**Hand-over note: rotary filament printer for prosthesis sockets**

I visited an orthopaedics institute whose own workshop will build this machine, four a year, for its research rooms and partner clinics. They want a filament printer with a turning table, so that a socket wall can be wound as one unbroken bead.

What they need:
- Sockets up to 250 mm across and 250 mm high, with up to 3 kg on the table.
- The table turns without end, at 180 deg/s. The nozzle moves between centre and rim at 200 mm/s, and in height at 50 mm/s.
- Walls within 0.5 mm of the drawing, in 0.3 mm layers.
- The nozzle will strike a curled print now and then: 50 N sideways must do no damage. Nor must 150 N from a hand leaning on whatever reaches over the table.
- Nothing may drop when the power fails.
- Plaster dust is everywhere in these rooms and has ruined open guides before.
- Room on site: 700 mm wide, 950 mm deep, 1,250 mm high. Two people carry it in, so 50 kg at most.

What it must fit:
- PLA filament of 1.75 mm on their spools: 152 mm across, 34 mm wide, 52 mm bore, up to 0.5 kg. Spools change without a tool.
- Their stock of V6 nozzles, M6 thread, 0.8 mm bore.
- Their control cabinet, which stands beside the machine and gives 48 V and 24 V, 400 W in all, with a safety relay.

Trained staff run it indoors, for hours at a stretch.

It is a middle-priced machine. Good bought drives are accepted where they earn their place, but this is no machine tool. The workshop is a small metalworking shop. It has no budget for moulds or dies, and one fitter assembles each machine with hand tools.

---

## What a wound socket asks for

The nozzle must reach from the table's axis to 125 mm out, and 250 mm up. Endless turning rules out a lead to the table unless it has slip rings, so the plate is unheated; PLA on a film of glue stick allows that.

- Strike: 50 N at 125 mm is 6.3 N m on the table.
- Lift: I estimate 6 kg for everything that rises. With the hand that is 60 + 150 = 210 N.
- Power failure: 60 N on a 10 mm lead turns the screw with about 0.1 N m, so something must lock it.

## One tower, open on three sides

The table only turns. One tower lifts an arm, and the head slides along it on a line through the table's axis.

| Choice | Taken | Alternative | Why it loses |
|---|---|---|---|
| Radial motion | Head slides, about 2.3 kg | Table slides | Table, payload, bearing, gearbox and motor: about 9 kg at 200 mm/s |
| Support | One tower, cantilevered arm | Portal over the table | A second lift to keep in step, and less room to take sockets off |
| Lift drive | Ball screw, 10 mm lead | Belt, 40 mm per turn | 2π × 1.2 / 0.04 = 188 N even at standstill, against 210 N |
| Holding the lift | Spring-applied brake | Self-locking screw, 2 mm lead | 50 mm/s needs 1,500 rpm instead of 300 |
| Table drive | 20:1 planetary gearbox | Motor alone | 1.2 N m at most, against 6.3 N m |
| Spool | On the head | On the frame | The filament path changes length with every move |

The radial slide takes the same screw and section as the lift, so the two share blocks, housings, caps and couplings.

## Force on each axis

| Axis | Needs | Has |
|---|---|---|
| Table | 6.3 N m | 0.6 × 20 = 12 N m, 10 after losses; motor at 600 rpm |
| Lift | 210 N | 2π × 0.45 / 0.01 = 283 N, 250 after losses; motor torque taken low, at 300 rpm |
| Lift brake | 210 N | 2π × 1 / 0.01 = 628 N |
| Radial | 50 N | 200 N, at 1,200 rpm |
| Filament | To be tested | 0.35 N m / 5.2 mm = 67 N, if the knurl holds |

All motors are closed-loop steppers. The drivers limit both slides to 500 N; the screw's angular contact bearings are rated 1.5 kN each.

## A long arm on a short slider

The worst hand load is on the head at full reach, 368 mm in front of the lift rail. With the head's weight it gives (150 + 23) × 0.368 = 64 N m. Two carriages 43 mm apart take this as 64 / 0.043 = 1.5 kN sideways each, against a rating of 4.6 kN. The filament's line also lies 122 mm off the rail's face, and a load there adds 173 × 0.122 / 0.043 = 0.5 kN of pull. Lips on the slider hold the carriages' sides, so the sideways force does not hang on screw friction. The radial slide has one long carriage.

## Keeping plaster out

Each slide is a closed box, 56 × 47 mm, with a steel strip over its slot. The strip rises through the slider and is laid down again; magnetic tape holds it. It bends at a radius of 18 mm, so I make it 0.07 mm thick: 200,000 × 0.07 / (2 × 18) = 390 MPa. At 0.1 mm it would see 560 MPa at every pass.

## A hot end that survives a strike

The neck between heater block and heat sink must leak little heat yet carry the blow. It is titanium, 3 mm round a 2 mm bore. At 19 mm from the tip, 50 × 19 / 2.13 mm³ = 450 MPa, about half of what grade 5 yields at. The neck's hot end sees 410 MPa, against about 600 at 230 °C. The 0.5 mm root radii raise both peaks by about half, the hot one to about yield, so repeated strikes need a trial. It conducts 6.7 × 3.9 × 10⁻⁶ / 0.0025 × 183 K = 1.9 W, with the heat sink at an estimated 47 °C.

Above the heat sink the steel stem is weakest under this load at a thread relief of 4.7 mm: 50 × 58 / 9.7 mm³ = 300 MPa. It is hardened, and a holder on the head bar supports it just above.

The nozzle tightens against the heat break, not the block. Its hexagon stays 2 mm clear, so the melt is sealed inside.

## A table that can be levelled

One crossed roller bearing takes weight and tilt in 15 mm of height. The build plate is 340 mm across, with 304 mm clear inside its notches and rim screws. Plate and carrier are faced on both sides. Four jack screws in the mount level the table under the arm.

## Pieces and processes for four a year

With no moulds or dies, nearly all the workshop's own pieces are cut from stock or printed. Aluminium keeps the frame light enough for two people.

| Pieces | Material | Process |
|---|---|---|
| Bench, columns, head rail | Aluminium 6063-T6 | Sawn profile; all but the head rail drilled or tapped |
| Base, backing, carriage and slider plates, table mount | Aluminium 6061-T6 | Laser-cut, holes drilled in a jig or on the mill; bearing seat milled |
| Build plate, table carrier | Aluminium 6061-T6 | Laser-cut, faced both sides |
| Module bases, sliders, blocks, coupling housings, feed block | Aluminium 6061-T6 | Milled |
| Side covers, chain shelf | Aluminium 5052-H32 | Laser-cut, bent once |
| Plug brackets, fan guard, strip clamps | Stainless steel 304 | Laser-cut; brackets bent |
| End caps, slider covers, strip guides, fan shroud | PA12 | Printed in nylon powder |
| Table hub | Aluminium 6061-T6 | Turned, keyway broached |
| Spool axle and cap | Acetal | Turned |
| Feed wheel; stem; heat break | Stainless 303; stainless 420; titanium grade 5 | Turned; stem hardened |
| Heater block, heat sink, head bar, stem holder | Aluminium 6061-T6 | Sawn flat bar, drilled |

Screws, guide rails, bearings, motors, gearbox, brake, drag chains and connectors are bought.

## Leads that follow the arm

One drag chain climbs with the arm and bends at 39 mm; a second follows the head at 58 mm. Two screwed ties hold the bundle on top of the arm. Six keyed codings give the lift, radial and feed motors a pair each, one for the motor and one for its encoder. If the lift and radial motors shared a pair and the brake had its own plug, a swap could let the lift's driver open the brake while the lift's motor is dead, and the arm would drop. So the lift's brake goes through its motor's plug, which uses 4 + 2 of 10 ways, and its switch through its encoder's, which uses 6 + 3. Both plug brackets on the base plate are cut alike, so two openings in the lift's stay empty. The table's leads run in a conduit to a terminal box on the deck.

## Building and service

Bench first, then the table drive as a unit, then the tower. The lift module hangs on the columns, the radial module on its slider, and the finished head on the arm. Chains, cables and the spool come last. Before first use the table is levelled, and the lift's lower stop is set with a 0.2 mm feeler under the nozzle and locked. That needs a side cover off. Changing the lift motor means sliding the backing plate up 10 mm.

## Check against the brief

- **Socket 250 × 250 mm:** met; 304 mm clear, 300 mm of lift.
- **3 kg on the table:** met; 30 N, or 5 N m of tilt at the rim, on a bearing rated 29.5 kN.
- **Speeds of 180 deg/s, 200 and 50 mm/s:** to be tested; the ratios and leads suit the motors. Printing at 180 deg/s is missed at 125 mm, for want of feed.
- **Endless turning:** met; the table has no stop and carries no lead.
- **0.5 mm walls, 0.3 mm layers:** to be tested. Gearbox backlash of 5 arcmin is 0.18 mm at 125 mm.
- **50 N strike:** neck and stem hold one; the neck's life under many is open. Across the arm the 10 mm head bar alone springs about 1.5 mm, and the head rail twists as well, so the print may be spoilt. The bar springs back, as 50 × 280 / 667 mm³ = 21 MPa is far below yield; whether the rail does, and what the print suffers, must be tested.
- **150 N hand:** to be tested. The lift's carriages and brake hold. But the radial slide's single carriage sees 173 × 0.155 = 27 N m, and the four M4 screws behind the arm 620 N each sideways, where friction grips about 0.15 × 4 kN = 600 N. That joint needs dowels; the joint, the carriage and the arm's sag need a trial load.
- **No drop at power failure:** met; 628 N against 210 N.
- **Plaster dust:** to be tested, with the strip's life. The table's bearing has no seal in the model and needs one.
- **Room:** met; 606 wide over the plugs, 844 deep over the radial motor, 1,127 mm high with the arm up.
- **50 kg:** met; about 39 kg estimated.
- **Spool and nozzle:** met; the 52 mm bore runs on a 51.5 mm axle, the heater block is tapped M6, and the spool's cap unscrews by hand.
- **400 W:** to be tested. Heater, brake and fan take 49 W; rated motion adds about 85 W before motor losses.
- **Hours at a stretch:** to be tested; feed motor and heat sink must stay cool enough for PLA.
- **One fitter, hand tools:** to be shown on the first machine.
- **Price:** not costed; drives and outside work need quotes before release.

Two safety gaps remain. No guard stands round the moving axes, and the heater block is bare, so this is a machine for trained staff only. Even so, before release the axes need a guard that fits the room on site, lifts off for carrying and trips the cabinet's safety relay when opened, and the heater block needs a cover. Both needs are missed, and the model has neither piece. For the guard, the panels, the opening for sockets and spools, and the switch with its plug have to be worked out, with (700 - 606) / 2 = 47 mm left on each side. The cover has to clear the heater's leads, the nozzle's key and the air jet, and a trial must show that it doesn't warm the heat sink too far for PLA. The feed can push 24 mm³/s, but whether so short a melt zone can melt that is untested. A 0.8 × 0.3 mm bead at 125 mm and 180 deg/s takes 94 mm³/s, so full speed there needs a faster feed and a longer melt zone.

design.py (build123d, millimetres) builds the pieces and their assembly, and ends with product, the parts list, where each made piece names the folder of its shop programs. Part 1 of 4:

FILE: design.py
"""Rotary filament printer for prostheses: a turning table (C), a lift (Z), a radial slide (R) and an extruder (E)."""
import math
from collections import defaultdict, namedtuple
from contextlib import contextmanager
from functools import partial

from build123d import *


# ---------------------------------------------------------------- standards and hole patterns
RIGHT, LEFT, BACK, FRONT, UP, DOWN = (1, 0, 0), (-1, 0, 0), (0, 1, 0), (0, -1, 0), (0, 0, 1), (0, 0, -1)
LOW = (Align.CENTER, Align.CENTER, Align.MIN)
PITCH = {3: 0.5, 4: 0.7, 5: 0.8, 6: 1, 8: 1.25}  # ISO metric coarse
CLEARANCE = {3: 3.4, 4: 4.5, 5: 5.5, 6: 6.6, 8: 9}  # ISO 273, medium
CAP_HEAD = {3: (5.5, 2.5), 4: (7, 3), 5: (8.5, 4), 6: (10, 5), 8: (13, 6)}  # ISO 4762: across, key
BUTTON_HEAD = {3: (5.7, 2), 4: (7.6, 2.5), 8: (14, 5)}  # ISO 7380: across, key
HEX_HEAD = {4: (7, 2.8), 8: (13, 5.3)}  # ISO 4017: flats, height
SUNK_HEAD, SUNK_KEY = 2.24, {3: 2, 4: 2.5, 5: 3}  # ISO 10642: across in diameters, key
LEAD_IN, PILOT_PLAY = 0.4, 0.04
SLOT_PLAY = 0.06  # of a rail, carriage or tongue between milled shoulders

Holes = namedtuple("Holes", "spots along d depth kind through counterbore countersink pitch", defaults=("drill", True, None, 0, 0))


def clear(m, spots, along, depth, counterbore=None):
    """Clearance holes for screws of size m; counterbore is (diameter, depth)."""
    return Holes(spots, along, CLEARANCE[m], depth, counterbore=counterbore)


def sunk(m, spots, along, depth):
    return Holes(spots, along, CLEARANCE[m], depth, countersink=round(SUNK_HEAD * m, 2))


def tapped(m, spots, along, depth, through=False, pitch=None):
    return Holes(spots, along, m, depth, "tap", through, pitch=pitch or PITCH[m])


def reamed(d, spots, along, depth, through=True):
    return Holes(spots, along, d, depth, "ream", through, countersink=d + 2 * LEAD_IN)


def blind(d, spots, along, depth):
    return Holes(spots, along, d, depth, through=False)


def grid(xs, ys, zs):
    """All points with those coordinates; each is a number or several."""
    xs, ys, zs = ([v] if isinstance(v, (int, float)) else v for v in (xs, ys, zs))
    return [(x, y, z) for x in xs for y in ys for z in zs]


def both(half, middle=0):
    return (middle - half, middle + half)


def polar(r, angle):
    return (r * math.cos(math.radians(angle)), r * math.sin(math.radians(angle)))


def bolt_circle(d, count, z, start=0):
    return [(*polar(d / 2, start + 360 * k / count), z) for k in range(count)]


# ---------------------------------------------------------------- bench and tower
# Heights count from the top of the base plate; x and y from the front left corner of the front column.
Series = namedtuple("Series", "cell slot lip width shoulder floor depth core corner")
SLOT8 = Series(40, 8, 4.5, 20, 7, 9.4, 12.3, 6.8, 3)  # T-slot profile, 40 grid, slot 8
SLOT5 = Series(20, 5, 1.8, 11, 3, 4, 6.6, 4.2, 1.5)  # T-slot profile, 20 grid, slot 5
SLOT_NUT = {8: (22, 13.5, 6.4, 4, 1.2, 8, 3.5, 1.3), 5: (11.5, 8, 3.7, 2.4, 0.8, 4, 2, 0.8)}  # length, width, thickness, side, rib, end, ball, its stand-out
CELL = SLOT8.cell
PLATE_T = 10
LEG_L, FOOT_H, FOOT_D = 160, 20, 40
BASE_Z = FOOT_H + CELL + LEG_L + CELL + PLATE_T
BENCH_X, BENCH_L, DECK_CELLS = -457, 580, 4
TABLE_X, TABLE_Y, TABLE_TOP = -145, -292, 42
DECK_OFFSET, LEG_OFFSET, REAR_RAIL_Y = 150, 130, 182  # the front deck mirrors the rear one
LEG_X = (CELL / 2, BENCH_L - CELL / 2)
LEG_Y = (*both(LEG_OFFSET, TABLE_Y), REAR_RAIL_Y)
FLOOR_RAIL_Y, FLOOR_RAIL_L = LEG_Y[0] - CELL / 2, LEG_Y[2] - LEG_Y[0] + CELL
FOOT_INSET = 60
JOINT_SINK = (14, 21)
REAR_RAIL_HOLES = {"legs": clear(8, grid(0, CELL / 2, LEG_X), FRONT, CELL, JOINT_SINK)}
DECK_HOLES = {"legs": clear(8, grid(LEG_OFFSET - DECK_OFFSET, CELL / 2, LEG_X), FRONT, CELL, JOINT_SINK)}
FLOOR_RAIL_HOLES = {"legs": clear(8, grid(0, CELL / 2, [y - FLOOR_RAIL_Y for y in LEG_Y]), FRONT, CELL, JOINT_SINK)}
CORE_THREAD = 23
LEG_HOLES = {"foot": tapped(8, [(0, 0, 0)], UP, CORE_THREAD), "top": tapped(8, [(0, 0, LEG_L)], DOWN, CORE_THREAD)}

COLUMN_L, TOWER_Y, COLUMN_PITCH = 700, 62, 84
COLUMN_X, COLUMN_Y = CELL / 2, both(COLUMN_PITCH / 2, TOWER_Y)
COLUMN_HOLES = {"foot": LEG_HOLES["foot"]}
GUSSET_LEG, GUSSET_W, GUSSET_WALL, GUSSET_RIB, GUSSET_HOLE = 42, 38, 6, 3, 25
GUSSETS = [((COLUMN_X, 0), -90), ((CELL, COLUMN_Y[0]), 0), ((COLUMN_X, COLUMN_Y[1] + CELL / 2), 90)]
BASE_X, BASE_Y = (-163, BENCH_X + BENCH_L), (-92, REAR_RAIL_Y + CELL / 2)
PLUG_BRACKETS = [((-160, 100), 0), ((105, 172), 180)]
PLUG_BRACKET_W, PLUG_BRACKET_H, PLUG_BRACKET_FOOT, PLUG_BRACKET_T = 56, 42, 22, 1.5
SOCKET_W, SOCKET_H, SOCKET_BACK, SOCKET_OUT, PLUG_OUT = 16, 10, 10, 22, 44
EARTH_AT = (75, 120)
TAG_L = 22
SOCKETS = grid(0, both(16), (15, 32))
# Where each coding has its key. A: lift motor with brake, B: lift encoder with switch, C: radial motor, D: radial encoder with switch,
# E: feed motor, F: feed encoder; on the base plate E also takes the head's 24 V, and F the thermistor
CODINGS = {code: 2.5 * k - 6.25 for k, code in enumerate("ABCDEF")}
SOCKET_CODES, HEAD_SOCKET_CODES = ("BA", "EFCD"), "EF"  # the lift's bracket keeps two openings empty
PLUG_BRACKET_HOLES = {"foot": clear(4, grid(14, both(18), PLUG_BRACKET_T), DOWN, PLUG_BRACKET_T)}


def stand(at, turn):
    return Pos(*at) * Rot(0, 0, turn)


def point(frame, spot):
    return tuple(round(v, 4) for v in (frame * Pos(*spot)).position)


BASE_PLATE_HOLES = {
    "bench": clear(5, grid((BASE_X[0] + 15, BASE_X[1] - 15), TABLE_Y + DECK_OFFSET + 1.5 * CELL, 0) + grid((BASE_X[0] + 15, 55), REAR_RAIL_Y, 0), DOWN, PLATE_T),
    "columns": clear(8, grid(COLUMN_X, COLUMN_Y, -PLATE_T), UP, PLATE_T),
    "gussets": tapped(8, [point(stand(*g), (GUSSET_HOLE, 0, 0)) for g in GUSSETS], DOWN, PLATE_T, True),
    "plug brackets": tapped(4, [point(stand(*b), (x, y, 0)) for b in PLUG_BRACKETS for x, y, _ in PLUG_BRACKET_HOLES["foot"].spots], DOWN, PLATE_T, True),
    "earth": tapped(4, [(*EARTH_AT, 0)], DOWN, PLATE_T, True),
    "spare": Holes([(-138, 63, 0), (-61, 0, 0)], DOWN, 4.5, PLATE_T)}
DECK_BOX, HEAD_BOX, BOX_WALL, BOX_LID, BOX_ENTRY = (92, 50), (80, 44), 2, 8, 18  # (side, depth)
OPEN_ENTRIES = {DECK_BOX: (6, 7), HEAD_BOX: (2, 7)}
DECK_BOX_X, BOX_SCREWS, BOX_BOSS = -405, 30, 10
CONDUIT_D, CONDUIT_ROOT, CONDUIT_BORE, CONDUIT_PITCH = 21, 19, 16.5, 4  # corrugated conduit NW 17
FITTING_D, FITTING_BORE, FITTING_L, FITTING_GRIP, ELBOW_R, ELBOW_THREAD = 26, 14.5, 18, 14, 13.5, (20, 1.5)
ELBOW_AT = (90, 45)  # from the table's axis

# ---------------------------------------------------------------- motors
MOTOR_W, MOTOR_BOLTS, MOTOR_PILOT, MOTOR_SHAFT, MOTOR_SHAFT_L = 56.4, 47.14, 38.1, 6.35, 21  # NEMA 23
MOTOR_FLANGE, MOTOR_SEAMS, MOTOR_NOTCH, MOTOR_GLANDS = 5, (-8, -39, -78, -91), 9, (-51, -72)
GLAND_L, SHAFT_FLAT = 14, 0.5
MOTOR_CORNERS = both(MOTOR_BOLTS / 2)
MOTOR_HOLES = {"flange": Holes(grid(MOTOR_CORNERS, MOTOR_CORNERS, -MOTOR_FLANGE), UP, 5.2, MOTOR_FLANGE),
               "side": blind(2.5, grid(MOTOR_W / 2, both(16), -MOTOR_FLANGE / 2), LEFT, 3)}
FEED_MOTOR_W, FEED_MOTOR_L, FEED_BOLTS, FEED_PILOT, FEED_SHAFT, FEED_SHAFT_L = 42, 58, 31, 22, 5, 24  # NEMA 17
FEED_CORNERS = both(FEED_BOLTS / 2)
FEED_MOTOR_HOLES = {"flange": tapped(3, grid(FEED_CORNERS, FEED_CORNERS, 0), DOWN, 4.5)}
FEED_MOTOR_LEADS, FEED_MOTOR_COVER = [(8, -38), (-7, -51)], 2

# ---------------------------------------------------------------- table
TABLE_D, BUILD_PLATE_T, CARRIER_T = 340, 5, 8  # both plates are faced on both sides
RIM_R, RIM_GROUPS, RIM_START, RIM_STEP = 162, 10, 20, 4.25
NOTCH_ANGLES, NOTCH_W, NOTCH_R = (110, -34), 30, 152
WINDOWS, WINDOW_R, WINDOW_D = 5, 92, 80
RING_BORE, RING_OD, RING_H, RING_RACE, RING_INNER_PCD, RING_OUTER_PCD = 55, 120, 15, 85, 65, 105  # crossed roller bearing 55 x 120 x 15
MOUNT_W, MOUNT_D, RING_SEAT, RING_RELIEF = 304, 284, 2, (92, 3)
GEARBOX_D, GEARBOX_L, GEARBOX_ADAPTER, GEARBOX_PILOT, GEARBOX_PCD, GEARBOX_SHAFT, GEARBOX_SHAFT_L, GEARBOX_RATIO = 60, 72, 20, 40, 52, 14, 35, 20
KEY_W, KEY_TOP, KEYWAY_TOP = 5, 9, 9.3  # DIN 6885, 5 x 5
HUB_D, HUB_PILOT, HUB_PILOT_H, HUB_SPIGOT_H = 78, 25, 5, 12
HUB_Z = RING_H - RING_SEAT
HUB_H = TABLE_TOP - BUILD_PLATE_T - CARRIER_T - HUB_Z
INDEX_R, INDEX_SWITCH_L = 141, 45
HUB_BOLT_START, HUB_LOCK_Z, HUB_LOCK_R, HUB_LOCK_L = 22.5, 6, 23, 12
JACKS = (both(142), both(116))  # beside each screw of the mount a set screw bears on the deck: they level the table under the R axis


def rim(steps, z):
    return [(*polar(RIM_R, RIM_START + 360 * k / RIM_GROUPS + RIM_STEP * s), z) for k in range(RIM_GROUPS) for s in steps]


BUILD_PLATE_HOLES = {"rim": sunk(4, rim((-2, 2), BUILD_PLATE_T), DOWN, BUILD_PLATE_T), "clips": Holes(rim((-1, 0, 1), BUILD_PLATE_T), DOWN, 3.5, BUILD_PLATE_T)}
TABLE_CARRIER_HOLES = {
    "rim": tapped(4, rim((-2, 2), CARRIER_T), DOWN, CARRIER_T, True),
    "hub": sunk(5, bolt_circle(RING_INNER_PCD, 8, CARRIER_T, HUB_BOLT_START), DOWN, CARRIER_T),
    "pilot": reamed(HUB_PILOT, [(0, 0, 0)], UP, CARRIER_T),
    "index": tapped(4, [(INDEX_R, 0, 0)], UP, CARRIER_T, True)}
TABLE_HUB_HOLES = {
    "ring": clear(5, bolt_circle(RING_INNER_PCD, 8, HUB_H, HUB_BOLT_START), DOWN, HUB_H),
    "way to the key": blind(CLEARANCE[6], [(HUB_D / 2, 0, HUB_LOCK_Z)], LEFT, HUB_D / 2 - HUB_LOCK_R),
    "key": tapped(6, [(HUB_LOCK_R, 0, HUB_LOCK_Z)], LEFT, HUB_LOCK_R - GEARBOX_SHAFT / 2 + 1, True),
    "way to the shaft": blind(CLEARANCE[6], [(0, HUB_D / 2, HUB_LOCK_Z)], FRONT, HUB_D / 2 - HUB_LOCK_R),
    "shaft": tapped(6, [(0, HUB_LOCK_R, HUB_LOCK_Z)], FRONT, HUB_LOCK_R - GEARBOX_SHAFT / 2 + 1, True)}
TABLE_MOUNT_HOLES = {
    "decks": clear(8, grid(both(LEG_OFFSET), both(LEG_OFFSET), 0), DOWN, PLATE_T),
    "ring": tapped(5, bolt_circle(RING_OUTER_PCD, 8, -RING_SEAT), DOWN, PLATE_T - RING_SEAT, True),
    "gearbox": sunk(5, bolt_circle(GEARBOX_PCD, 4, -RING_RELIEF[1], 45), DOWN, PLATE_T - RING_RELIEF[1]),
    "index": tapped(8, [(INDEX_R, 0, 0)], DOWN, PLATE_T, True, 1),
    "jacks": tapped(6, grid(*JACKS, 0), DOWN, PLATE_T, True),
    "conduit": tapped(ELBOW_THREAD[0], [(*ELBOW_AT, 0)], DOWN, PLATE_T, True, ELBOW_THREAD[1])}
OUTER_RING_HOLES = {"mount": clear(5, bolt_circle(RING_OUTER_PCD, 8, RING_H), DOWN, RING_H, (9.5, 5.4))}
INNER_RING_HOLES = {"hub": tapped(5, bolt_circle(RING_INNER_PCD, 8, RING_H, HUB_BOLT_START), DOWN, RING_H, True)}
GEARBOX_HOLES = {"mount": tapped(5, bolt_circle(GEARBOX_PCD, 4, 0, 45), DOWN, 10), "motor": tapped(4, grid(MOTOR_CORNERS, MOTOR_CORNERS, -GEARBOX_L), UP, 9)}

# ---------------------------------------------------------------- linear modules
# X runs from the motor to the free end and starts with the side covers; z counts from the mounting face.
MODULE_W, MODULE_H, HOUSING_H, SLIDER_H, SCREW_Z = 56, 47, 57, 54, 29
COVER_T, COVER_GAP, SLOT_W = 1.5, 0.5, 20
TAPE_W, TAPE_T = 3, 0.5  # magnetic tape on the covers' lips keeps the sealing strip down
COVER_H = MODULE_H - TAPE_T
INNER_W, INNER_H = MODULE_W - 2 * COVER_T, COVER_H - COVER_T
COVER_LEGS = (COVER_H - COVER_GAP, (MODULE_W - SLOT_W) / 2)
RAIL_SEAT, FLOOR_T, RIB_W, RIB_H = 5, 6.5, 9, 19
TROUGH_W = INNER_W - 2 * RIB_W
RIB_Y, TIE_Z = (INNER_W - RIB_W) / 2, 14
BLOCK_L, SPIGOT_L, BLOCK_SLOPE, BLOCK_BEVEL = 22, 10, 9, 3
TONGUE_L, TONGUE = 2, (both((TROUGH_W - SLOT_PLAY) / 2), (FLOOR_T + SLOT_PLAY / 2, 15), 2)  # y, z, corner radius
HOUSING_L, HOUSING_BORE, HOUSING_NECK, HOUSING_BEVEL, ACCESS_T = 50, 30, 18, 2.5, 1
HOUSING_W, HOUSING_X = MODULE_W - 2 * ACCESS_T, -BLOCK_L - HOUSING_L
FLANGE_T, FLANGE_R, FLANGE_SPIGOT = 9, 4, 1.5
CAP_L, CAP_R, CAP_H, CAP_EAR_L = 10, 3, 48, 6
BEARINGS = {708: (8, 22, 7, 12.5), 626: (6, 19, 6, 10.2), 623: (3, 10, 4, 5.2)}  # bore, outside, width, inner ring
BEARING_PROUD = 2  # the fixed bearings also centre the coupling housing
NIP_SHIM, LOCK_THREAD = 0.3, 10.5  # the shim is picked at assembly so that the housing nips the outer rings
FIXED_X = -BLOCK_L - BEARING_PROUD
SHOULDER_X = FIXED_X + 2 * BEARINGS[708][2]
SCREW_D, LEAD, SCREW_END_D, SCREW_END_X, FLOATING_IN = 10, 10, 6, -46, 6
NUT_D, NUT_L, NUT_FLANGE, NUT_FLANGE_T, NUT_FLATS, NUT_BOLTS = 20, 24, 34, 5, 22, (12, 7)
RAIL_W, RAIL_H, RAIL_PITCH, RAIL_INSET = 15, 10, 40, 13  # miniature profile rail 15
CARRIAGE_W, CARRIAGE_H, CARRIAGE_GAP, CARRIAGE_BOLTS = 32, 16, 4, 25
Carriage = namedtuple("Carriage", "kind length bolts kilonewtons grams")  # bolts: their pitch along the rail
STANDARD_CARRIAGE, LONG_CARRIAGE = Carriage("standard", 42.1, 20, 4.61, 59), Carriage("long", 58.8, 25, 6.37, 92)
SLIDER_HALF, SLIDER_W, SLIDER_BOLTS = 23, 44, (18.5, 18)
SLIDER_BODY_W, SLIDER_LIP, LIP_RELIEF, KEEL_L = 36, 1.5, 10, 25  # the lips hold the carriages' sides
SLIDER_FOOT, SLIDER_KEEL, SLIDER_BACK, WING_Z, NECK_W = RAIL_SEAT + CARRIAGE_H, 16, 41.5, MODULE_H + 0.5, SLOT_W - 1
CHANNEL_W, CHANNEL_Z, NOSE_X = 29, 50, 34
STRIP_W, STRIP_T, CLAMP_L, CLAMP_T, CLAMP_BOLTS = 26, 0.07, 8, 1, 4  # the strip bends both ways at every pass
CLAMP_RECESS, RECESS_R = (-CLAMP_L - 0.5, 4), 2.7
CROWN_HALF, CROWN_Z, HUMP_HALF, HUMP_W, HUMP_PEGS, STRIP_PLAY = 15, 52.3, 21, 24, both(8), 0.3  # the strip's guide
COUPLING_D, COUPLING_L, COUPLING_HUB, COUPLING_X = 25, 34, 11, -52
COUPLING_SCREWS = both((COUPLING_L - COUPLING_HUB) / 2, COUPLING_X)
BUFFER_D, BUFFER_Y, BUFFER_STUD, STOP_SCREW_L = 10, 13, 10, 20
SWITCH_IN, SWITCH_LEAD_IN, SWITCH_SIZE, LEAD_BUSH_D = 28, 48, (20, 6, 6), 5.5  # from the end where the slide homes
SIDE_SCREW_Z, ACCESS_SCREW_X, ACCESS_SCREW_OFF, ACCESS_W = (6, 40), (-66, -33), 6.5, 25
ACCESS_SCREW_Z = both(ACCESS_SCREW_OFF, SCREW_Z)
HOUSING_BOLTS, CAP_BOLTS = (both(13.5), both(20, SCREW_Z)), (both(20.5), 35)

# carriages and body: their places along the slider, whose tail with the nut lies toward -x; the slide homes toward the nut's side
Module = namedtuple("Module", "name length slider nut_side stops buffer mounts carriage carriages body")
Z_MODULE = Module("Z", 451, 298, 1, (-233.3, 67), 5, (70, 230, 380), STANDARD_CARRIAGE, both(21.5, 2), (-66, 38))  # two carriages take the arm's moment
R_MODULE = Module("R", 350, 100, -1, (-19, 201), 10, (58, 150, 230), LONG_CARRIAGE, (0,), (-56, 29))  # the slider's nose leaves the far buffer room to give


def from_home(m, distance):
    return m.length - distance if m.nut_side > 0 else distance


def side_holes(x):
    return {"left cover": tapped(3, grid(x, INNER_W / 2, SIDE_SCREW_Z), FRONT, 5.5), "right cover": tapped(3, grid(x, -INNER_W / 2, SIDE_SCREW_Z), BACK, 5.5)}


def rail_spots(m, z):
    count = int((m.length - 2 * RAIL_INSET - 12) // RAIL_PITCH) + 1
    return grid([m.length / 2 + RAIL_PITCH * (k - (count - 1) / 2) for k in range(count)], 0, z)


def rail_holes(m):
    return {"base": Holes(rail_spots(m, RAIL_H), DOWN, 3.5, RAIL_H, counterbore=(6, 4.5))}


def module_base_holes(m):
    return {"rail": tapped(3, rail_spots(m, RAIL_SEAT), DOWN, RAIL_SEAT, True),
            "mount": clear(4, grid(m.mounts, both(RIB_Y), RIB_H), DOWN, RIB_H),
            "bearing block": tapped(4, grid(SPIGOT_L, both(RIB_Y), TIE_Z), RIGHT, 11),
            "end block": tapped(4, grid(m.length - SPIGOT_L, both(RIB_Y), TIE_Z), LEFT, 11),
            "switch": tapped(3, [(from_home(m, SWITCH_IN), RIB_Y, RIB_H)], DOWN, 7),
            "switch lead": Holes([(from_home(m, SWITCH_LEAD_IN), RIB_Y, RIB_H)], DOWN, LEAD_BUSH_D, RIB_H)}


def side_cover_holes(m):
    return {"blocks": clear(3, grid([COVER_H - z for z in SIDE_SCREW_Z], both((m.length - SPIGOT_L) / 2), 0), UP, COVER_T)}


def carriage_holes(m):
    return {"slider": tapped(3, grid(both(m.carriage.bolts / 2), both(CARRIAGE_BOLTS / 2), CARRIAGE_H), DOWN, 4)}


def slider_holes(m):
    tail, front = m.body
    seat = NUT_L - 1
    bolts = [x for middle in m.carriages for x in both(m.carriage.bolts / 2, middle)]
    return {"nut seat": reamed(NUT_D, [(tail, 0, SCREW_Z)], RIGHT, seat, False),
            "screw": Holes([(tail + seat, 0, SCREW_Z)], RIGHT, 12, front - tail - seat),
            "nut": tapped(3, grid(tail, both(NUT_BOLTS[0]), both(NUT_BOLTS[1], SCREW_Z)), RIGHT, 8),
            "carriage": clear(3, grid(bolts, both(CARRIAGE_BOLTS / 2), SLIDER_H), DOWN, SLIDER_H - SLIDER_FOOT, (6.5, 16.5)),
            "guide": blind(4, grid(HUMP_PEGS, 0, CHANNEL_Z), DOWN, 4),
            "load": tapped(4, grid(both(SLIDER_BOLTS[0]), both(SLIDER_BOLTS[1]), SLIDER_H), DOWN, SLIDER_H - WING_Z, True)}


BEARING_BLOCK_HOLES = {
    "seat": reamed(BEARINGS[708][1], [(-BLOCK_L, 0, SCREW_Z)], RIGHT, SHOULDER_X + BLOCK_L, False),
    "screw": Holes([(-BLOCK_L, 0, SCREW_Z)], RIGHT, 16, BLOCK_L + SPIGOT_L),
    "base": clear(4, grid(-BLOCK_L, both(RIB_Y), TIE_Z), RIGHT, BLOCK_L + SPIGOT_L, (8, 17)),
    "housing": tapped(4, grid(-BLOCK_L, *HOUSING_BOLTS), RIGHT, 9),
    "buffer": tapped(4, [(SPIGOT_L, BUFFER_Y, SCREW_Z)], LEFT, BUFFER_STUD + 1.5),
    "clamp": tapped(3, grid(-CLAMP_L / 2, both(CLAMP_BOLTS), MODULE_H), DOWN, 6),
    **side_holes(SPIGOT_L / 2)}
END_BLOCK_HOLES = {
    "seat": reamed(BEARINGS[626][1], [(0, 0, SCREW_Z)], LEFT, FLOATING_IN + 1, False),  # H7: this bearing floats
    "screw": Holes([(0, 0, SCREW_Z)], LEFT, 14, SPIGOT_L),
    "base": clear(4, grid(0, both(RIB_Y), TIE_Z), LEFT, SPIGOT_L),
    "cap": clear(3, grid(-SPIGOT_L, *CAP_BOLTS), RIGHT, SPIGOT_L),
    "buffer": tapped(4, [(-SPIGOT_L, BUFFER_Y, SCREW_Z)], RIGHT, SPIGOT_L, True),
    "clamp": tapped(3, grid(-CLAMP_L / 2, both(CLAMP_BOLTS), MODULE_H), DOWN, 6),
    **side_holes(-SPIGOT_L / 2)}
COUPLING_HOUSING_HOLES = {
    "bore": reamed(HOUSING_BORE, [(HOUSING_X, 0, SCREW_Z)], RIGHT, HOUSING_L - 10, False),
    "pilot": reamed(MOTOR_PILOT, [(HOUSING_X, 0, SCREW_Z)], RIGHT, 2, False),  # NEMA 23
    "neck": Holes([(HOUSING_X, 0, SCREW_Z)], RIGHT, HOUSING_NECK, HOUSING_L),
    "seat": reamed(BEARINGS[708][1], [(-BLOCK_L, 0, SCREW_Z)], LEFT, BEARING_PROUD + NIP_SHIM, False),
    "block": clear(4, grid(HOUSING_X, *HOUSING_BOLTS), RIGHT, HOUSING_L, (8, 18)),
    "flange": tapped(4, grid(HOUSING_X, MOTOR_CORNERS, both(MOTOR_BOLTS / 2, SCREW_Z)), RIGHT, 9),
    "left access": Holes(grid(COUPLING_SCREWS, HOUSING_W / 2, SCREW_Z), FRONT, 6, 13),
    "right access": Holes(grid(COUPLING_SCREWS, -HOUSING_W / 2, SCREW_Z), BACK, 6, 13),
    "left cover": tapped(3, grid(ACCESS_SCREW_X, HOUSING_W / 2, ACCESS_SCREW_Z), FRONT, 6),
    "right cover": tapped(3, grid(ACCESS_SCREW_X, -HOUSING_W / 2, ACCESS_SCREW_Z), BACK, 6)}
ACCESS_COVER_HOLES = {"housing": clear(3, grid(ACCESS_SCREW_X, ACCESS_SCREW_OFF, ACCESS_T), DOWN, ACCESS_T)}
STRIP_CLAMP_HOLES = {"block": clear(3, grid(0, both(CLAMP_BOLTS), CLAMP_T), DOWN, CLAMP_T)}
BALL_NUT_HOLES = {"slider": clear(3, grid(-NUT_FLANGE_T, both(NUT_BOLTS[0]), both(NUT_BOLTS[1])), RIGHT, NUT_FLANGE_T)}
COUPLING_HUB_HOLES = {"set screw": tapped(4, [(COUPLING_D / 2, 0, (COUPLING_HUB - COUPLING_L) / 2)], LEFT, 10.5, True)}
MOTOR_FLANGE_HOLES = {
    "motor": clear(4, grid(MOTOR_CORNERS, MOTOR_CORNERS, 0), UP, FLANGE_T),
    "pilot": reamed(MOTOR_PILOT, [(0, 0, 0)], UP, 2, False),
    "shaft": Holes([(0, 0, 0)], UP, 16, FLANGE_T + FLANGE_SPIGOT)}

# ---------------------------------------------------------------- Z brake: a NEMA 23 face at each end
BRAKE_D, BRAKE_L, BRAKE_FLANGE, BRAKE_SEAM, BRAKE_LEAD_Z, BRAKE_BOSS = 55, 50, 7, 23, 17, 3
BRAKE_HUB_D, BRAKE_FLATS, BRAKE_HUB_Z, BRAKE_LOCK_Z = 16, 14, (2, 29), 5
BRAKE_COIL_Z, BRAKE_DISC_Z, BRAKE_DISC_T, ARMATURE_T = 8, 16.5, 3, 2
BRAKE_BEARING, BRAKE_BEARING_Z = (30, 10, 14), 31  # double row
BRAKE_HOLES = {
    "motor": tapped(5, grid(MOTOR_CORNERS, MOTOR_CORNERS, 0), UP, BRAKE_FLANGE, True),  # the key for the housing's screws goes through these
    "housing": clear(4, grid(MOTOR_CORNERS, MOTOR_CORNERS, BRAKE_L - FLANGE_T), UP, FLANGE_T),
    "key": Holes([(-MOTOR_W / 2, 0, BRAKE_LOCK_Z)], RIGHT, 4.2, MOTOR_W / 2),
    "lead": blind(4, [(0, -BRAKE_D / 2 - BRAKE_BOSS, BRAKE_LEAD_Z)], BACK, BRAKE_BOSS + 5)}
BRAKE_SHAFT_HOLES = {"set screw": tapped(4, [(-BRAKE_HUB_D / 2, 0, BRAKE_LOCK_Z)], RIGHT, 6, True)}

# ---------------------------------------------------------------- the stack from the column to the head, along -x
BACKING_T, BACKING_W, BACKING_Z, BACKING_ROWS = 8, 100, (57, 643), (69, 165, 261, 357, 453, 549, 631)
SLEEVE_D, SLEEVE_L = 10, 12
Z_START, R_START = 226, 150
ARM_Z, HEAD_Y = Z_START + Z_MODULE.slider, R_START - R_MODULE.slider
CARRIAGE_PLATE_T = 6
ARM_X = -BACKING_T - SLIDER_H - CARRIAGE_PLATE_T
HEAD_X = ARM_X - SLIDER_H

# ---------------------------------------------------------------- drag chains
LINK_P, LINK_W, LINK_H, CHEEK_T, LINK_PLAY, LINK_PIN, CROSSBAR_T, END_FLOOR = 30, 34, 22, 2.4, 0.3, 6, 2, 3
LINK_INSIDE, END_FOOT = LINK_W - 4 * CHEEK_T - 2 * LINK_PLAY, LINK_H / 2 + 1
END_BOLTS = (both(8.5, LINK_P / 2), 7)
STOP_PLAY = 0.5  # degrees that a link can bend beyond its chain's radius
Chain = namedtuple("Chain", "name fixed bend moving rolled")  # links in the fixed run, the bend and the moving run; how far the moving end stands from there
Z_CHAIN, R_CHAIN = Chain("Z", 11, 4, 5, 22), Chain("R", 5, 6, 4, 0)
Z_CHAIN_AT, R_CHAIN_AT = (COLUMN_X - END_BOLTS[1], -END_FOOT, 281), (-183, -3, 479)


def bend_radius(chain):
    return LINK_P / 2 / math.sin(math.pi / chain.bend / 2)


def stop_angle(chain):
    return 180 / chain.bend + STOP_PLAY


def end_bolts(start, way, middle, across):
    """An end link's two screws, on a diagonal: (along the chain, across it)."""
    return [(start + way * along, middle + across * side) for along, side in zip(END_BOLTS[0], both(END_BOLTS[1]))]


CHAIN_END_HOLES = {"foot": sunk(4, grid(END_BOLTS[0], both(END_BOLTS[1]), END_FLOOR - END_FOOT), DOWN, END_FLOOR)}
BRACKET_Y = Z_CHAIN_AT[1] - 2 * bend_radius(Z_CHAIN) - END_FOOT
BRACKET_T, BRACKET_X, BRACKET_Z, BRACKET_BOLTS = 5, (-93, 28), (-40, 1), (-21, -6)
CHAIN_BRACKET_HOLES = {
    "plate": clear(3, grid(ARM_X + CARRIAGE_PLATE_T / 2, BRACKET_BOLTS, BRACKET_T), DOWN, BRACKET_T),
    "chain": clear(4, [(x, z, BRACKET_T) for z, x in end_bolts(Z_CHAIN_AT[2] + LINK_P * (Z_CHAIN.fixed - Z_CHAIN.moving + 1) + Z_CHAIN.rolled - ARM_Z, -1, Z_CHAIN_AT[0], 1)], DOWN, BRACKET_T)}
# The shelf is an L: its root stays a finger's 25 mm behind the head box, and its tongue passes outside the box and its cables.
SHELF_T, SHELF_BEND, SHELF_Y, SHELF_L, SHELF_H, SHELF_BOLTS = 4, 5, (50, 90), 132, 32, (58, 82)
SHELF_TONGUE_W, SHELF_FRONT, SHELF_BEVEL, SHELF_R = 30, -36, 40, 4
SHELF_Z, SHELF_BOLT_Z = R_CHAIN_AT[2] - END_FOOT - SHELF_T, 25
CHAIN_SHELF_HOLES = {
    "plate": clear(4, grid(SHELF_T, [-y for y in SHELF_BOLTS], SHELF_BOLT_Z), LEFT, SHELF_T),
    "chain": tapped(4, [(ARM_X - x, -y, SHELF_T) for y, x in end_bolts(R_CHAIN_AT[1], -1, R_CHAIN_AT[0], 1)], DOWN, SHELF_T, True)}
BACKING_PLATE_HOLES = {
    "columns": clear(5, grid(both(COLUMN_PITCH / 2), BACKING_ROWS, 0), UP, BACKING_T),
    "module": tapped(4, grid(both(RIB_Y), [Z_START + x for x in Z_MODULE.mounts], 0), UP, BACKING_T, True)}
LEAD_WINDOW = ((RIB_Y - 18, RIB_Y + 4), both(5, Z_START + from_home(Z_MODULE, SWITCH_LEAD_IN)), 4)  # leads the switch's cable in between the columns
CARRIAGE_PLATE_Y, CARRIAGE_TAB = (BRACKET_Y, 140), (SHELF_Y, -44)
# Two screwed ties on the carriage plate's top edge keep the cable bundle off the head rail and the Z module
BUNDLE, ANCHOR_Y, ANCHOR_REACH, ANCHOR_EYE_D, ANCHOR_EYE_T = (19.5, 11.5), (30, 115), 16, 7, 1.5
ANCHOR_RISE = ANCHOR_EYE_T + BUNDLE[1] / 2
ANCHOR_X, ANCHOR_Z = ARM_X + CARRIAGE_PLATE_T / 2, ARM_Z + MODULE_W / 2 + SLEEVE_L
CARRIAGE_PLATE_HOLES = {
    "slider": sunk(4, grid(both(SLIDER_BOLTS[1], TOWER_Y), both(SLIDER_BOLTS[0]), 0), UP, CARRIAGE_PLATE_T),
    "module": tapped(4, grid([R_START - x for x in R_MODULE.mounts], both(RIB_Y), 0), UP, CARRIAGE_PLATE_T, True),
    "shelf": tapped(4, grid(SHELF_BOLTS, SHELF_Z + SHELF_BOLT_Z - ARM_Z, 0), UP, CARRIAGE_PLATE_T, True),
    "bracket": tapped(3, grid(BRACKET_Y, BRACKET_BOLTS, CARRIAGE_PLATE_T / 2), RIGHT, 8),
    "ties": tapped(3, grid(ANCHOR_Y, MODULE_W / 2, CARRIAGE_PLATE_T / 2), FRONT, 8),
    "switch lead": Holes([(R_START - SWITCH_LEAD_IN, RIB_Y, 0)], UP, LEAD_BUSH_D, CARRIAGE_PLATE_T)}

# ---------------------------------------------------------------- head carrier and spool
TOW_T, TOW_W = 6, 30
TOW_Y, TOW_Z = R_CHAIN_AT[1] - LINK_P * (R_CHAIN.fixed - R_CHAIN.moving + 0.5), R_CHAIN_AT[2] + 2 * bend_radius(R_CHAIN) + END_FOOT
HEAD_RAIL_X, HEAD_RAIL_Z = HEAD_X + SLOT5.cell / 2, TOW_Z - SLEEVE_L - SLOT5.cell
HEAD_SLOTS = both(SLOT5.cell / 2, HEAD_RAIL_Z - ARM_Z)
TOW_X = (R_CHAIN_AT[0] - LINK_W / 2 + 3 - HEAD_RAIL_X, SLOT5.cell / 2)
TOW_PLATE_HOLES = {"rail": clear(5, grid(0, both(8), TOW_T), DOWN, TOW_T),
                   "chain": tapped(4, [(x, y, TOW_T) for y, x in end_bolts(-LINK_P / 2, 1, R_CHAIN_AT[0] - HEAD_RAIL_X, 1)], DOWN, TOW_T, True)}
SLIDER_PLATE_T, SLIDER_PLATE_Y, SLIDER_PLATE_Z = 8, (-36, 25), (-25, 70)
SLIDER_PLATE_TAIL = (80, 19)  # it stays off the bearing block while the home buffer gives
SLIDER_PLATE_HOLES = {"slider": clear(4, grid(both(SLIDER_BOLTS[0]), both(SLIDER_BOLTS[1]), 0), UP, SLIDER_PLATE_T, (8, 2)),
                      "rail": clear(5, grid((-14, 6), HEAD_SLOTS, 0), UP, SLIDER_PLATE_T),
                      "spare": tapped(4, grid((52, 74), 13, 0), UP, SLIDER_PLATE_T, True)}  # two screws wait here for an accessory
BAR_T, BAR_W, BAR_Y, BAR_Z = 10, 40, -105, (308, 740)
BAR_X = HEAD_X - BAR_T
HEAD_RAIL_L = HEAD_Y + SLIDER_PLATE_Y[1] - BAR_Y + BAR_W / 2
NOZZLE_X, NOZZLE_Y = TABLE_X, TABLE_Y + R_MODULE.stops[1] - 1  # the nozzle's line crosses the table's axis
SPOOL_Z, SPOOL_D, SPOOL_W, SPOOL_BORE, SPOOL_DRUM, SPOOL_FLANGE, COIL_D, FILAMENT_D = 714, 152, 34, 52, 88, 2.5, 145, 1.75
AXLE_COLLAR_D, AXLE_COLLAR_T, SPOOL_PLAY = 60, 11, 0.5
AXLE_D, AXLE_BORE, AXLE_L = SPOOL_BORE - SPOOL_PLAY, 45, SPOOL_W + 2 * SPOOL_PLAY
SPOOL_CAP_D, SPOOL_CAP_RIM, SPOOL_CAP_MOUTH = 55, 6, 46
SPOOL_CAP_BORE, SPOOL_CAP_IN, SPOOL_CAP_FLOOR, SPOOL_STUD_L = 40, 20, 8, 45
SPOOL_CAP_HOLES = {"stud": tapped(8, [(0, 0, -SPOOL_CAP_IN)], UP, SPOOL_CAP_FLOOR, True)}
GUIDE_Z, GUIDE_H, GUIDE_W = 605, 8, 20
GUIDE_HOLES = {"bar": clear(4, [(-6, -9, 0)], RIGHT, 6), "filament": Holes([(NOZZLE_X - BAR_X, 0, GUIDE_H / 2)], DOWN, 3, GUIDE_H, countersink=6)}

# ---------------------------------------------------------------- extruder: z along the motor's shaft, x toward the idler, y up
FEED_X, FEED_Z, FEED_BLOCK_L = -165, 400, 26
FEED_OFFSET, FEED_PLANE = 6, NOZZLE_X - FEED_X
FEED_Y = NOZZLE_Y - FEED_OFFSET
WHEEL_D, WHEEL_L, WHEEL_START, KNURL_L = 10.4, 14, 9, 6
POCKET_FLOOR, POCKET_X, POCKET_W, POCKET_R = 12, -7, 25, 3.5
IDLER_X, LEVER_ARM, LEVER_W, LEVER_T, LEVER_LIFT, IDLER_LIFT, PIVOT_D = 11.8, 8.5, 7, 5, 0.8, 0.5, 4
SPRING_D, SPRING_WIRE, SPRING_COILS, SPRING_FREE, SPRING_L, SPRING_SEAT, SPRING_Y = 6.5, 0.9, 5, 13, 10, -9, 8  # 23 N, which is 44 N on the filament
LEVER_Z = POCKET_FLOOR + LEVER_LIFT
NIP_GAP, LINER = 4.5, (4, 2)  # a PTFE liner from above and the stem's nose from below come this near to the nip
INLET_H, INLET_COLLAR_D = 9, 11
ANGLE_LEG, ANGLE_T, ANGLE_Y, ANGLE_R, ANGLE_BOLT_Z, ANGLE_BOLTS = 40, 4, (-133, -79), 6, 30, both(11, BAR_Y)
ANGLE_Z, HANGER_BOLTS = FEED_Z + FEED_MOTOR_W / 2, (both(8), 6)
FEED_BLOCK_HOLES = {
    "pilot": reamed(FEED_PILOT, [(0, 0, 0)], UP, 2.5, False),
    "shaft": Holes([(0, 0, 0)], UP, 12, POCKET_FLOOR),
    "motor": clear(3, grid(FEED_CORNERS, FEED_CORNERS, FEED_BLOCK_L), DOWN, FEED_BLOCK_L),
    "pivot": tapped(3, [(IDLER_X, -LEVER_ARM, POCKET_FLOOR)], DOWN, 6),
    "angle": tapped(3, grid(HANGER_BOLTS[0], FEED_MOTOR_W / 2, HANGER_BOLTS[1]), FRONT, 7),
    "stem": tapped(6, [(FEED_OFFSET, -FEED_MOTOR_W / 2, FEED_PLANE)], BACK, (FEED_MOTOR_W - POCKET_W) / 2, True),
    "filament": Holes([(FEED_OFFSET, FEED_MOTOR_W / 2, FEED_PLANE)], FRONT, LINER[0] + 0.1, (FEED_MOTOR_W - POCKET_W) / 2),
    "spring": Holes([(-FEED_MOTOR_W / 2, SPRING_Y, LEVER_Z + LEVER_T / 2)], RIGHT, 4.8, FEED_MOTOR_W / 2 + POCKET_X + 1, counterbore=(9.6, FEED_MOTOR_W / 2 + SPRING_SEAT))}
IDLER_LEVER_HOLES = {"pivot": Holes([(0, -LEVER_ARM, LEVER_T)], DOWN, PIVOT_D, LEVER_T, "ream"), "idler": tapped(3, [(0, 0, LEVER_T)], DOWN, LEVER_T, True),
                     "tension": tapped(3, [(-LEVER_W / 2, SPRING_Y, LEVER_T / 2)], RIGHT, LEVER_W, True)}
HEAD_ANGLE_HOLES = {
    "bar": clear(4, grid(ANGLE_T, ANGLE_BOLT_Z, [y - ANGLE_Y[0] for y in ANGLE_BOLTS]), LEFT, ANGLE_T),
    "block": clear(3, grid(BAR_X - FEED_X - HANGER_BOLTS[1], ANGLE_T, [FEED_Y + y - ANGLE_Y[0] for y in HANGER_BOLTS[0]]), FRONT, ANGLE_T),
    "inlet": tapped(6, [(BAR_X - NOZZLE_X, ANGLE_T, NOZZLE_Y - ANGLE_Y[0])], FRONT, ANGLE_T, True)}
HEAD_BOX_Y, HEAD_BOX_Z, BOX_ARM_T, BOX_ARM_W, BOX_ARM_BOLTS = -35, 418, 4, 40, both(11)
# The feed motor's two plugs stand on a bracket behind the bar
HEAD_PLUGS_Y, HEAD_PLUGS_Z, HEAD_BRACKET_Y, HEAD_BRACKET_H = -80, 396, (-34, 30), 30
HEAD_SOCKETS = grid(0, (0, -23), 16)
HEAD_BRACKET_HOLES = {"foot": clear(3, grid(15, (12, 24), PLUG_BRACKET_T), DOWN, PLUG_BRACKET_T)}
BOX_ARM_HOLES = {"bar": clear(4, grid(BAR_Y - HEAD_BOX_Y, BOX_ARM_BOLTS, BOX_ARM_T), DOWN, BOX_ARM_T),
                 "box": tapped(4, grid(both(BOX_SCREWS / 2), 0, BOX_ARM_T), DOWN, BOX_ARM_T, True),
                 "plugs": tapped(3, [(HEAD_PLUGS_Y - HEAD_BOX_Y + x, HEAD_PLUGS_Z - HEAD_BOX_Z + y, BOX_ARM_T) for x, y, _ in HEAD_BRACKET_HOLES["foot"].spots], DOWN, BOX_ARM_T, True)}
BRACE_Y, BRACE_Z = -89, (313, 323)  # the shroud's foot on the bar keeps the hot end from turning
HOLDER_T, HOLDER_Z, HOLDER_BOLTS = 15, (334, 366), (343, 360)  # the stem's holder takes the nozzle's side loads into the bar
HEAD_BAR_HOLES = {
    "shroud": Holes(grid(BRACE_Y - BAR_Y, [z - ARM_Z for z in BRACE_Z], BAR_T), DOWN, 4, BAR_T),  # with play for half a turn of the stem
    "rail": sunk(5, grid(both(10), HEAD_SLOTS, 0), UP, BAR_T),
    "spool": tapped(8, [(0, SPOOL_Z - ARM_Z, BAR_T)], DOWN, BAR_T, True),
    "holder": tapped(4, grid(0, [z - ARM_Z for z in HOLDER_BOLTS], 0), UP, BAR_T, True),
    "guide": tapped(4, [(NOZZLE_Y - BAR_Y + GUIDE_HOLES["bar"].spots[0][1], GUIDE_Z - ARM_Z, 0)], UP, BAR_T, True),
    "angle": tapped(4, grid([y - BAR_Y for y in ANGLE_BOLTS], ANGLE_Z + ANGLE_BOLT_Z - ARM_Z, 0), UP, BAR_T, True),
    "box arm": tapped(4, grid(0, [HEAD_BOX_Z - ARM_Z + z for z in BOX_ARM_BOLTS], 0), UP, BAR_T, True)}
BOARD_W, BOARD_T, BOARD_BOLTS = 60, 1.6, both(25)
BOARD_HOLES = {"box": Holes(grid(BOARD_BOLTS, BOARD_BOLTS, BOARD_T), DOWN, 3.2, BOARD_T)}
BOARD_PLUGS = {"supply": (6, 20), "heater": (-15, -20), "thermistor": (-1, -20), "fan": (12, -20)}

# ---------------------------------------------------------------- hot end: origin on the filament at the heat sink's top
HOT_Z, HOT_TURN = 321, -45
STEM_D, STEM_BORE, STEM_NUT, STEM_IN_SINK, STEM_IN_BLOCK, FUNNEL_D = 8, 2.2, 10, 14, 7, 3.6
STEM_L = FEED_Z - FEED_MOTOR_W / 2 - HOT_Z + STEM_IN_SINK + STEM_IN_BLOCK
STEM_THREADS, STEM_RELIEF = (STEM_IN_SINK + STEM_NUT, STEM_IN_BLOCK + STEM_NUT), (4.7, 2.5)
STEM_NOSE_D, STEM_NOSE_L = (4.6, 4.2), FEED_MOTOR_W / 2 - STEM_IN_BLOCK - NIP_GAP
STEM_HOLDER_HOLES = {"stem": Holes([(NOZZLE_X - BAR_X, NOZZLE_Y - BAR_Y, HOLDER_Z[1] - HOT_Z)], DOWN, STEM_D + 0.1, HOLDER_Z[1] - HOLDER_Z[0], "ream"),
                     "bar": clear(4, grid(-HOLDER_T, 0, [z - HOT_Z for z in HOLDER_BOLTS]), RIGHT, HOLDER_T)}
SINK_X, SINK_T, SINK_H = (-22, 6), 12, 26
SLITS, SLIT_W, SLIT_PITCH, SLIT_L, SLIT_TOP = 7, 1.2, 2.4, 7, -9
SPARE_INLET_X, SPARE_TUBE, SPARE_TUBE_IN = -12, (5, 30), 7.5
BREAK_GAP, BREAK_NECK, BREAK_BORE, BREAK_TOP, BREAK_FOOT = 2.5, 3, 2, SINK_H - STEM_IN_SINK, 4.5  # stem and nozzle are jammed against its ends
NECK_ROOT = 0.5
HEATER_X, HEATER_Y, HEATER_H, CARTRIDGE = (-26, 6), (-6, 10), 10, (6, 20)  # cartridge heater 6 x 20
HEATER_Z = -SINK_H - BREAK_GAP - HEATER_H / 2
NOZZLE_THREAD, NOZZLE_RELIEF, NOZZLE_HEX, NOZZLE_CONE = 6, (5, 1.5), (7, 3), 2  # V6 nozzle: M6, 12.5 long
NOZZLE_IN = HEATER_H - BREAK_FOOT
NOZZLE_GAP = NOZZLE_THREAD + NOZZLE_RELIEF[1] - NOZZLE_IN  # its hexagon stays off the block, so that it seals on the heat break
NOZZLE_OUT, THERMISTOR_Y = NOZZLE_GAP + NOZZLE_HEX[1] + NOZZLE_CONE, 6.5
SHROUD_BOLTS = (-7, (-10, -19))
HEAT_SINK_HOLES = {"filament": tapped(6, [(0, 0, 0)], DOWN, SINK_H, True), "spare inlet": tapped(SPARE_TUBE[0], [(SPARE_INLET_X, 0, 0)], DOWN, SPARE_TUBE_IN + 1.5),
                   "shroud": tapped(3, grid(SHROUD_BOLTS[0], SINK_T / 2, SHROUD_BOLTS[1]), FRONT, 6)}
HEATER_BLOCK_HOLES = {"nozzle": tapped(6, [(0, 0, HEATER_H / 2)], DOWN, HEATER_H, True), "heater": blind(CARTRIDGE[0], [(HEATER_X[0], 0, 0)], RIGHT, CARTRIDGE[1]),
                      "thermistor": tapped(3, [(HEATER_X[0], THERMISTOR_Y, 0)], RIGHT, 6), "set screw": tapped(3, [(-13, HEATER_Y[1], 0)], FRONT, 8, True)}
HEAT_GAP = 5.5  # of air between the heater block and the shroud's hidden walls
SHROUD_X, SHROUD_Y, SHROUD_Z, SHROUD_WALL, LOBE_R = (-47, -11.5), (-4, 23.5), (-25.5, 7), 1.6, 10
PLENUM_Z, DUCT_Y, DUCT_Z, DUCT_X = HEATER_Z + HEATER_H / 2 + HEAT_GAP, HEATER_Y[1] + HEAT_GAP, (-42.5, -33), (-54, 8)
JET_W, JET_H, JET_ANGLE, JET_AIM = 12, 4.2, 20, HEATER_Z - HEATER_H / 2 - NOZZLE_OUT + 0.5  # it blows under the block, down at the bead
FAN_W, FAN_T, FAN_BOLTS, FAN_AT = 30, 10, both(12), (-29, -10)  # axial fan 30 x 30 x 10


def on_bar(y, z=HOT_Z):
    """A place on the head bar's face, as seen from the hot end."""
    return point(Rot(0, 0, -HOT_TURN), (BAR_X - NOZZLE_X, y - NOZZLE_Y, z - HOT_Z))


SHROUD_HOLES = {"sink": clear(3, grid(SHROUD_BOLTS[0], SINK_T / 2 + 3, SHROUD_BOLTS[1]), FRONT, 3),
                "fan": blind(2.3, grid([FAN_AT[0] + x for x in FAN_BOLTS], SHROUD_Y[1], [FAN_AT[1] + z for z in FAN_BOLTS]), FRONT, 9),
                "bar": Holes([on_bar(BRACE_Y, z) for z in BRACE_Z], (*polar(1, 180 - HOT_TURN), 0), 2.3, 9)}
GUARD_T, GUARD_SLOT, GUARD_SLOTS = 1, 4.2, [(y, 24) for y in both(2.8)] + [(y, 16) for y in both(8.4)]  # (place, length)
FAN_GUARD_HOLES = {"fan": Holes(grid(FAN_BOLTS, FAN_BOLTS, GUARD_T), DOWN, 3.2, GUARD_T)}
FAN_HOLES = {"shroud": Holes(grid(FAN_BOLTS, FAN_BOLTS, FAN_T), DOWN, 3.2, FAN_T)}

# ================================================================ features, called inside a builder
def box(xs, ys, zs, mode=Mode.ADD):
    """A block between those coordinates."""
    with Locations(tuple(sum(span) / 2 for span in (xs, ys, zs))):
        Box(*(abs(b - a) for a, b in (xs, ys, zs)), mode=mode)


def rod(d, span, along=UP, at=(0, 0, 0), mode=Mode.ADD):
    """A cylinder over that span of the line through at."""
    with Locations(Plane(Vector(at) + Vector(along) * min(span), z_dir=along)):
        Cylinder(d / 2, max(span) - min(span), align=LOW, mode=mode)


def outline(xs, ys, radius=0, mode=Mode.ADD):
    """A rectangle between those coordinates, in a sketch."""
    with Locations((sum(xs) / 2, sum(ys) / 2)):
        w, h = abs(xs[1] - xs[0]), abs(ys[1] - ys[0])
        RectangleRounded(w, h, radius, mode=mode) if radius else Rectangle(w, h, mode=mode)


def shape(points, mode=Mode.ADD):
    """A polygon, in a sketch."""
    clockwise = sum(a[0] * b[1] - a[1] * b[0] for a, b in zip(points, [*points[1:], points[0]])) < 0
    Polygon(*(points[::-1] if clockwise else points), align=None, mode=mode)


def symmetric(half):
    return [*half, *((-x, y) for x, y in half[::-1])]


def turned(profile, mode=Mode.ADD):
    """Revolves (diameter, z) points about Z."""
    with BuildSketch(Plane.XZ) as section:
        shape([(d / 2, z) for d, z in profile])
    revolve(section.sketch, Axis.Z, mode=mode)


def hexagon(flats, span, mode=Mode.ADD):
    with BuildSketch(Plane.XY.offset(span[0])) as section:
        RegularPolygon(flats / 2, 6, major_radius=False)
    extrude(section.sketch, span[1] - span[0], mode=mode)


def drill(table):
    """Cuts a table of holes. A blind thread is drilled three pitches deeper at its core size."""
    for h in table.values():
        with Locations(*(Plane(spot, z_dir=h.along) for spot in h.spots)):
            Cylinder(h.d / 2, h.depth, align=LOW, mode=Mode.SUBTRACT)
            if h.kind == "tap" and not h.through:
                Cylinder(round(h.d - h.pitch, 1) / 2, h.depth + 3 * h.pitch, align=LOW, mode=Mode.SUBTRACT)
            if h.counterbore:
                Cylinder(h.counterbore[0] / 2, h.counterbore[1], align=LOW, mode=Mode.SUBTRACT)
            if h.countersink:
                Cone(h.countersink / 2, h.d / 2, (h.countersink - h.d) / 2, align=LOW, mode=Mode.SUBTRACT)


def plate(xs, ys, thickness, holes, radius=2, z=0):
    with BuildPart() as part:
        with BuildSketch(Plane.XY.offset(z)):
            outline(xs, ys, radius)
        extrude(amount=thickness)
        drill(holes)
    return part.part


def bent_angle(foot, height, thickness, radius, ys):
    """Sheet with one bend: the foot runs along +x, the upright along +z."""
    with BuildSketch(Plane.XZ.offset(-ys[1])) as section:
        shape([(0, 0), (foot, 0), (foot, thickness), (thickness, thickness), (thickness, height), (0, height)])
        fillet(section.vertices().sort_by_distance((thickness, thickness, 0))[0], radius)
        fillet(section.vertices().sort_by_distance((0, 0, 0))[0], radius + thickness)
    extrude(section.sketch, ys[1] - ys[0])


# ================================================================ bench and tower
def slotted_section(s, cells):
    centres = [s.cell * (k - (cells - 1) / 2) for k in range(cells)]
    top = s.cell / 2
    slot = symmetric([(s.slot / 2, top), (s.slot / 2, top - s.lip), (s.width / 2, top - s.lip), (s.width / 2, top - s.shoulder), (s.floor / 2, top - s.depth)])
    with BuildSketch() as section:
        RectangleRounded(cells * s.cell, s.cell, s.corner)
        with Locations(*(stand((x, 0), turn) for x in centres for turn in (0, 180)), stand((centres[0], 0), 90), stand((centres[-1], 0), -90)):
            shape(slot, Mode.SUBTRACT)
        with Locations(*((x, 0) for x in centres)):
            Circle(s.core / 2, mode=Mode.SUBTRACT)
        if s is SLOT8:
            with GridLocations(cells * s.cell - 10, s.cell - 10, 2, 2):
                Rectangle(5, 5, mode=Mode.SUBTRACT)
        for x in centres[1:]:
            with Locations((x - top, 0)):
                shape([(u * s.cell / CELL, v * s.cell / CELL) for u, v in symmetric([(6.5, 17), (6.5, 12), (12.5, 6), (12.5, -6), (6.5, -12), (6.5, -17)])], Mode.SUBTRACT)
    return section.sketch


def slotted_profile(series, cells, length, holes):
    section = slotted_section(series, cells)
    with BuildPart() as part:
        extrude(section, length)
        drill(holes)
    return part.part


def make_floor_rail():
    return slotted_profile(SLOT8, 1, FLOOR_RAIL_L, FLOOR_RAIL_HOLES)


def make_leg():
    return slotted_profile(SLOT8, 1, LEG_L, LEG_HOLES)


def make_rear_rail():
    return slotted_profile(SLOT8, 1, BENCH_L, REAR_RAIL_HOLES)


def make_deck():
    return slotted_profile(SLOT8, DECK_CELLS, BENCH_L, DECK_HOLES)


def make_column():
    return slotted_profile(SLOT8, 1, COLUMN_L, COLUMN_HOLES)


def make_base_plate():
    return plate(BASE_X, BASE_Y, PLATE_T, BASE_PLATE_HOLES, z=-PLATE_T)


def make_backing_plate():
    with BuildPart() as part:
        with BuildSketch():
            outline(both(BACKING_W / 2), BACKING_Z, 2)
            outline(*LEAD_WINDOW, Mode.SUBTRACT)
        extrude(amount=BACKING_T)
        drill(BACKING_PLATE_HOLES)
    return part.part


def make_plug_bracket():
    with BuildPart() as part:
        bent_angle(PLUG_BRACKET_FOOT, PLUG_BRACKET_H, PLUG_BRACKET_T, PLUG_BRACKET_T, both(PLUG_BRACKET_W / 2))
        with Locations(*SOCKETS):
            Box(4 * PLUG_BRACKET_T, SOCKET_W + 0.3, SOCKET_H + 0.3, mode=Mode.SUBTRACT)
        drill(PLUG_BRACKET_HOLES)
    return part.part


def make_gusset():
    leg, wall = GUSSET_LEG, GUSSET_WALL
    with BuildPart() as part:
        with BuildSketch(Plane.XZ):
            shape([(0, 0), (leg, 0), (leg, wall), (wall, leg), (0, leg)])
        extrude(amount=GUSSET_W / 2, both=True)
        box((wall, leg), both(GUSSET_W / 2 - GUSSET_RIB), (wall, leg), Mode.SUBTRACT)
        drill({"plate": clear(8, [(GUSSET_HOLE, 0, wall)], DOWN, wall), "column": clear(8, [(wall, 0, GUSSET_HOLE)], LEFT, wall)})
    return part.part


def make_foot():
    with BuildPart() as part:
        turned([(0, -FOOT_H), (FOOT_D, -FOOT_H), (FOOT_D, 5 - FOOT_H), (14, -6), (8, -6), (8, 11), (0, 11)])
        hexagon(14, (-6, 0))
    return part.part


def socket(code):
    with BuildPart() as part:
        box((0, SOCKET_BACK), both(SOCKET_W / 2), both(SOCKET_H / 2))
        box((-SOCKET_OUT, 0), both(SOCKET_W / 2 + 2), both(SOCKET_H / 2 + 2))
        box((-SOCKET_OUT, -8), both(SOCKET_W / 2), both(SOCKET_H / 2), Mode.SUBTRACT)
        box((-SOCKET_OUT, -8), both(1.1, CODINGS[code]), (-SOCKET_H / 2 - 1, 0), Mode.SUBTRACT)  # keyway
        with BuildSketch(Plane.XY.offset(-3)):  # a catch for the plug's latch, and barbs behind the bracket
            shape([(3 - SOCKET_OUT, -SOCKET_W / 2 - 2), (6 - SOCKET_OUT, -SOCKET_W / 2 - 2), (6 - SOCKET_OUT, -SOCKET_W / 2 - 2.7)])
            for side in (-1, 1):
                shape([(PLUG_BRACKET_T + 0.05, side * SOCKET_W / 2), (PLUG_BRACKET_T + 0.05, side * (SOCKET_W / 2 + 0.6)), (5, side * SOCKET_W / 2)])
        extrude(amount=6)
        box((0, SOCKET_BACK), both(SOCKET_W / 2 - 1), both(SOCKET_H / 2 - 1), Mode.SUBTRACT)
    return part.part


def plug(code):
    with BuildPart() as part:
        box((-SOCKET_OUT, -8), both(SOCKET_W / 2), both(SOCKET_H / 2))
        box((-SOCKET_OUT, -8), both(1, CODINGS[code]), (-SOCKET_H / 2 - 0.9, 0))  # key
        box((-PLUG_OUT, -SOCKET_OUT), both(SOCKET_W / 2 + 1), both(SOCKET_H / 2 + 1))
        for x in (2, 7, 12):  # grip ribs
            box(both(1, x - PLUG_OUT), both(SOCKET_W / 2 + 2), both(SOCKET_H / 2 + 2))
        box((-SOCKET_OUT - 6, -SOCKET_OUT - 3), (-SOCKET_W / 2 - 3, 0), both(3))  # latch
        box((-SOCKET_OUT - 8, -SOCKET_OUT + 9), (-SOCKET_W / 2 - 3.8, -SOCKET_W / 2 - 2.8), both(3))
        with BuildSketch():  # its hook
            shape([(6 - SOCKET_OUT, -SOCKET_W / 2 - 2.1), (6 - SOCKET_OUT, -SOCKET_W / 2 - 2.8), (9 - SOCKET_OUT, -SOCKET_W / 2 - 2.8)])
        extrude(amount=3, both=True)
    return part.part
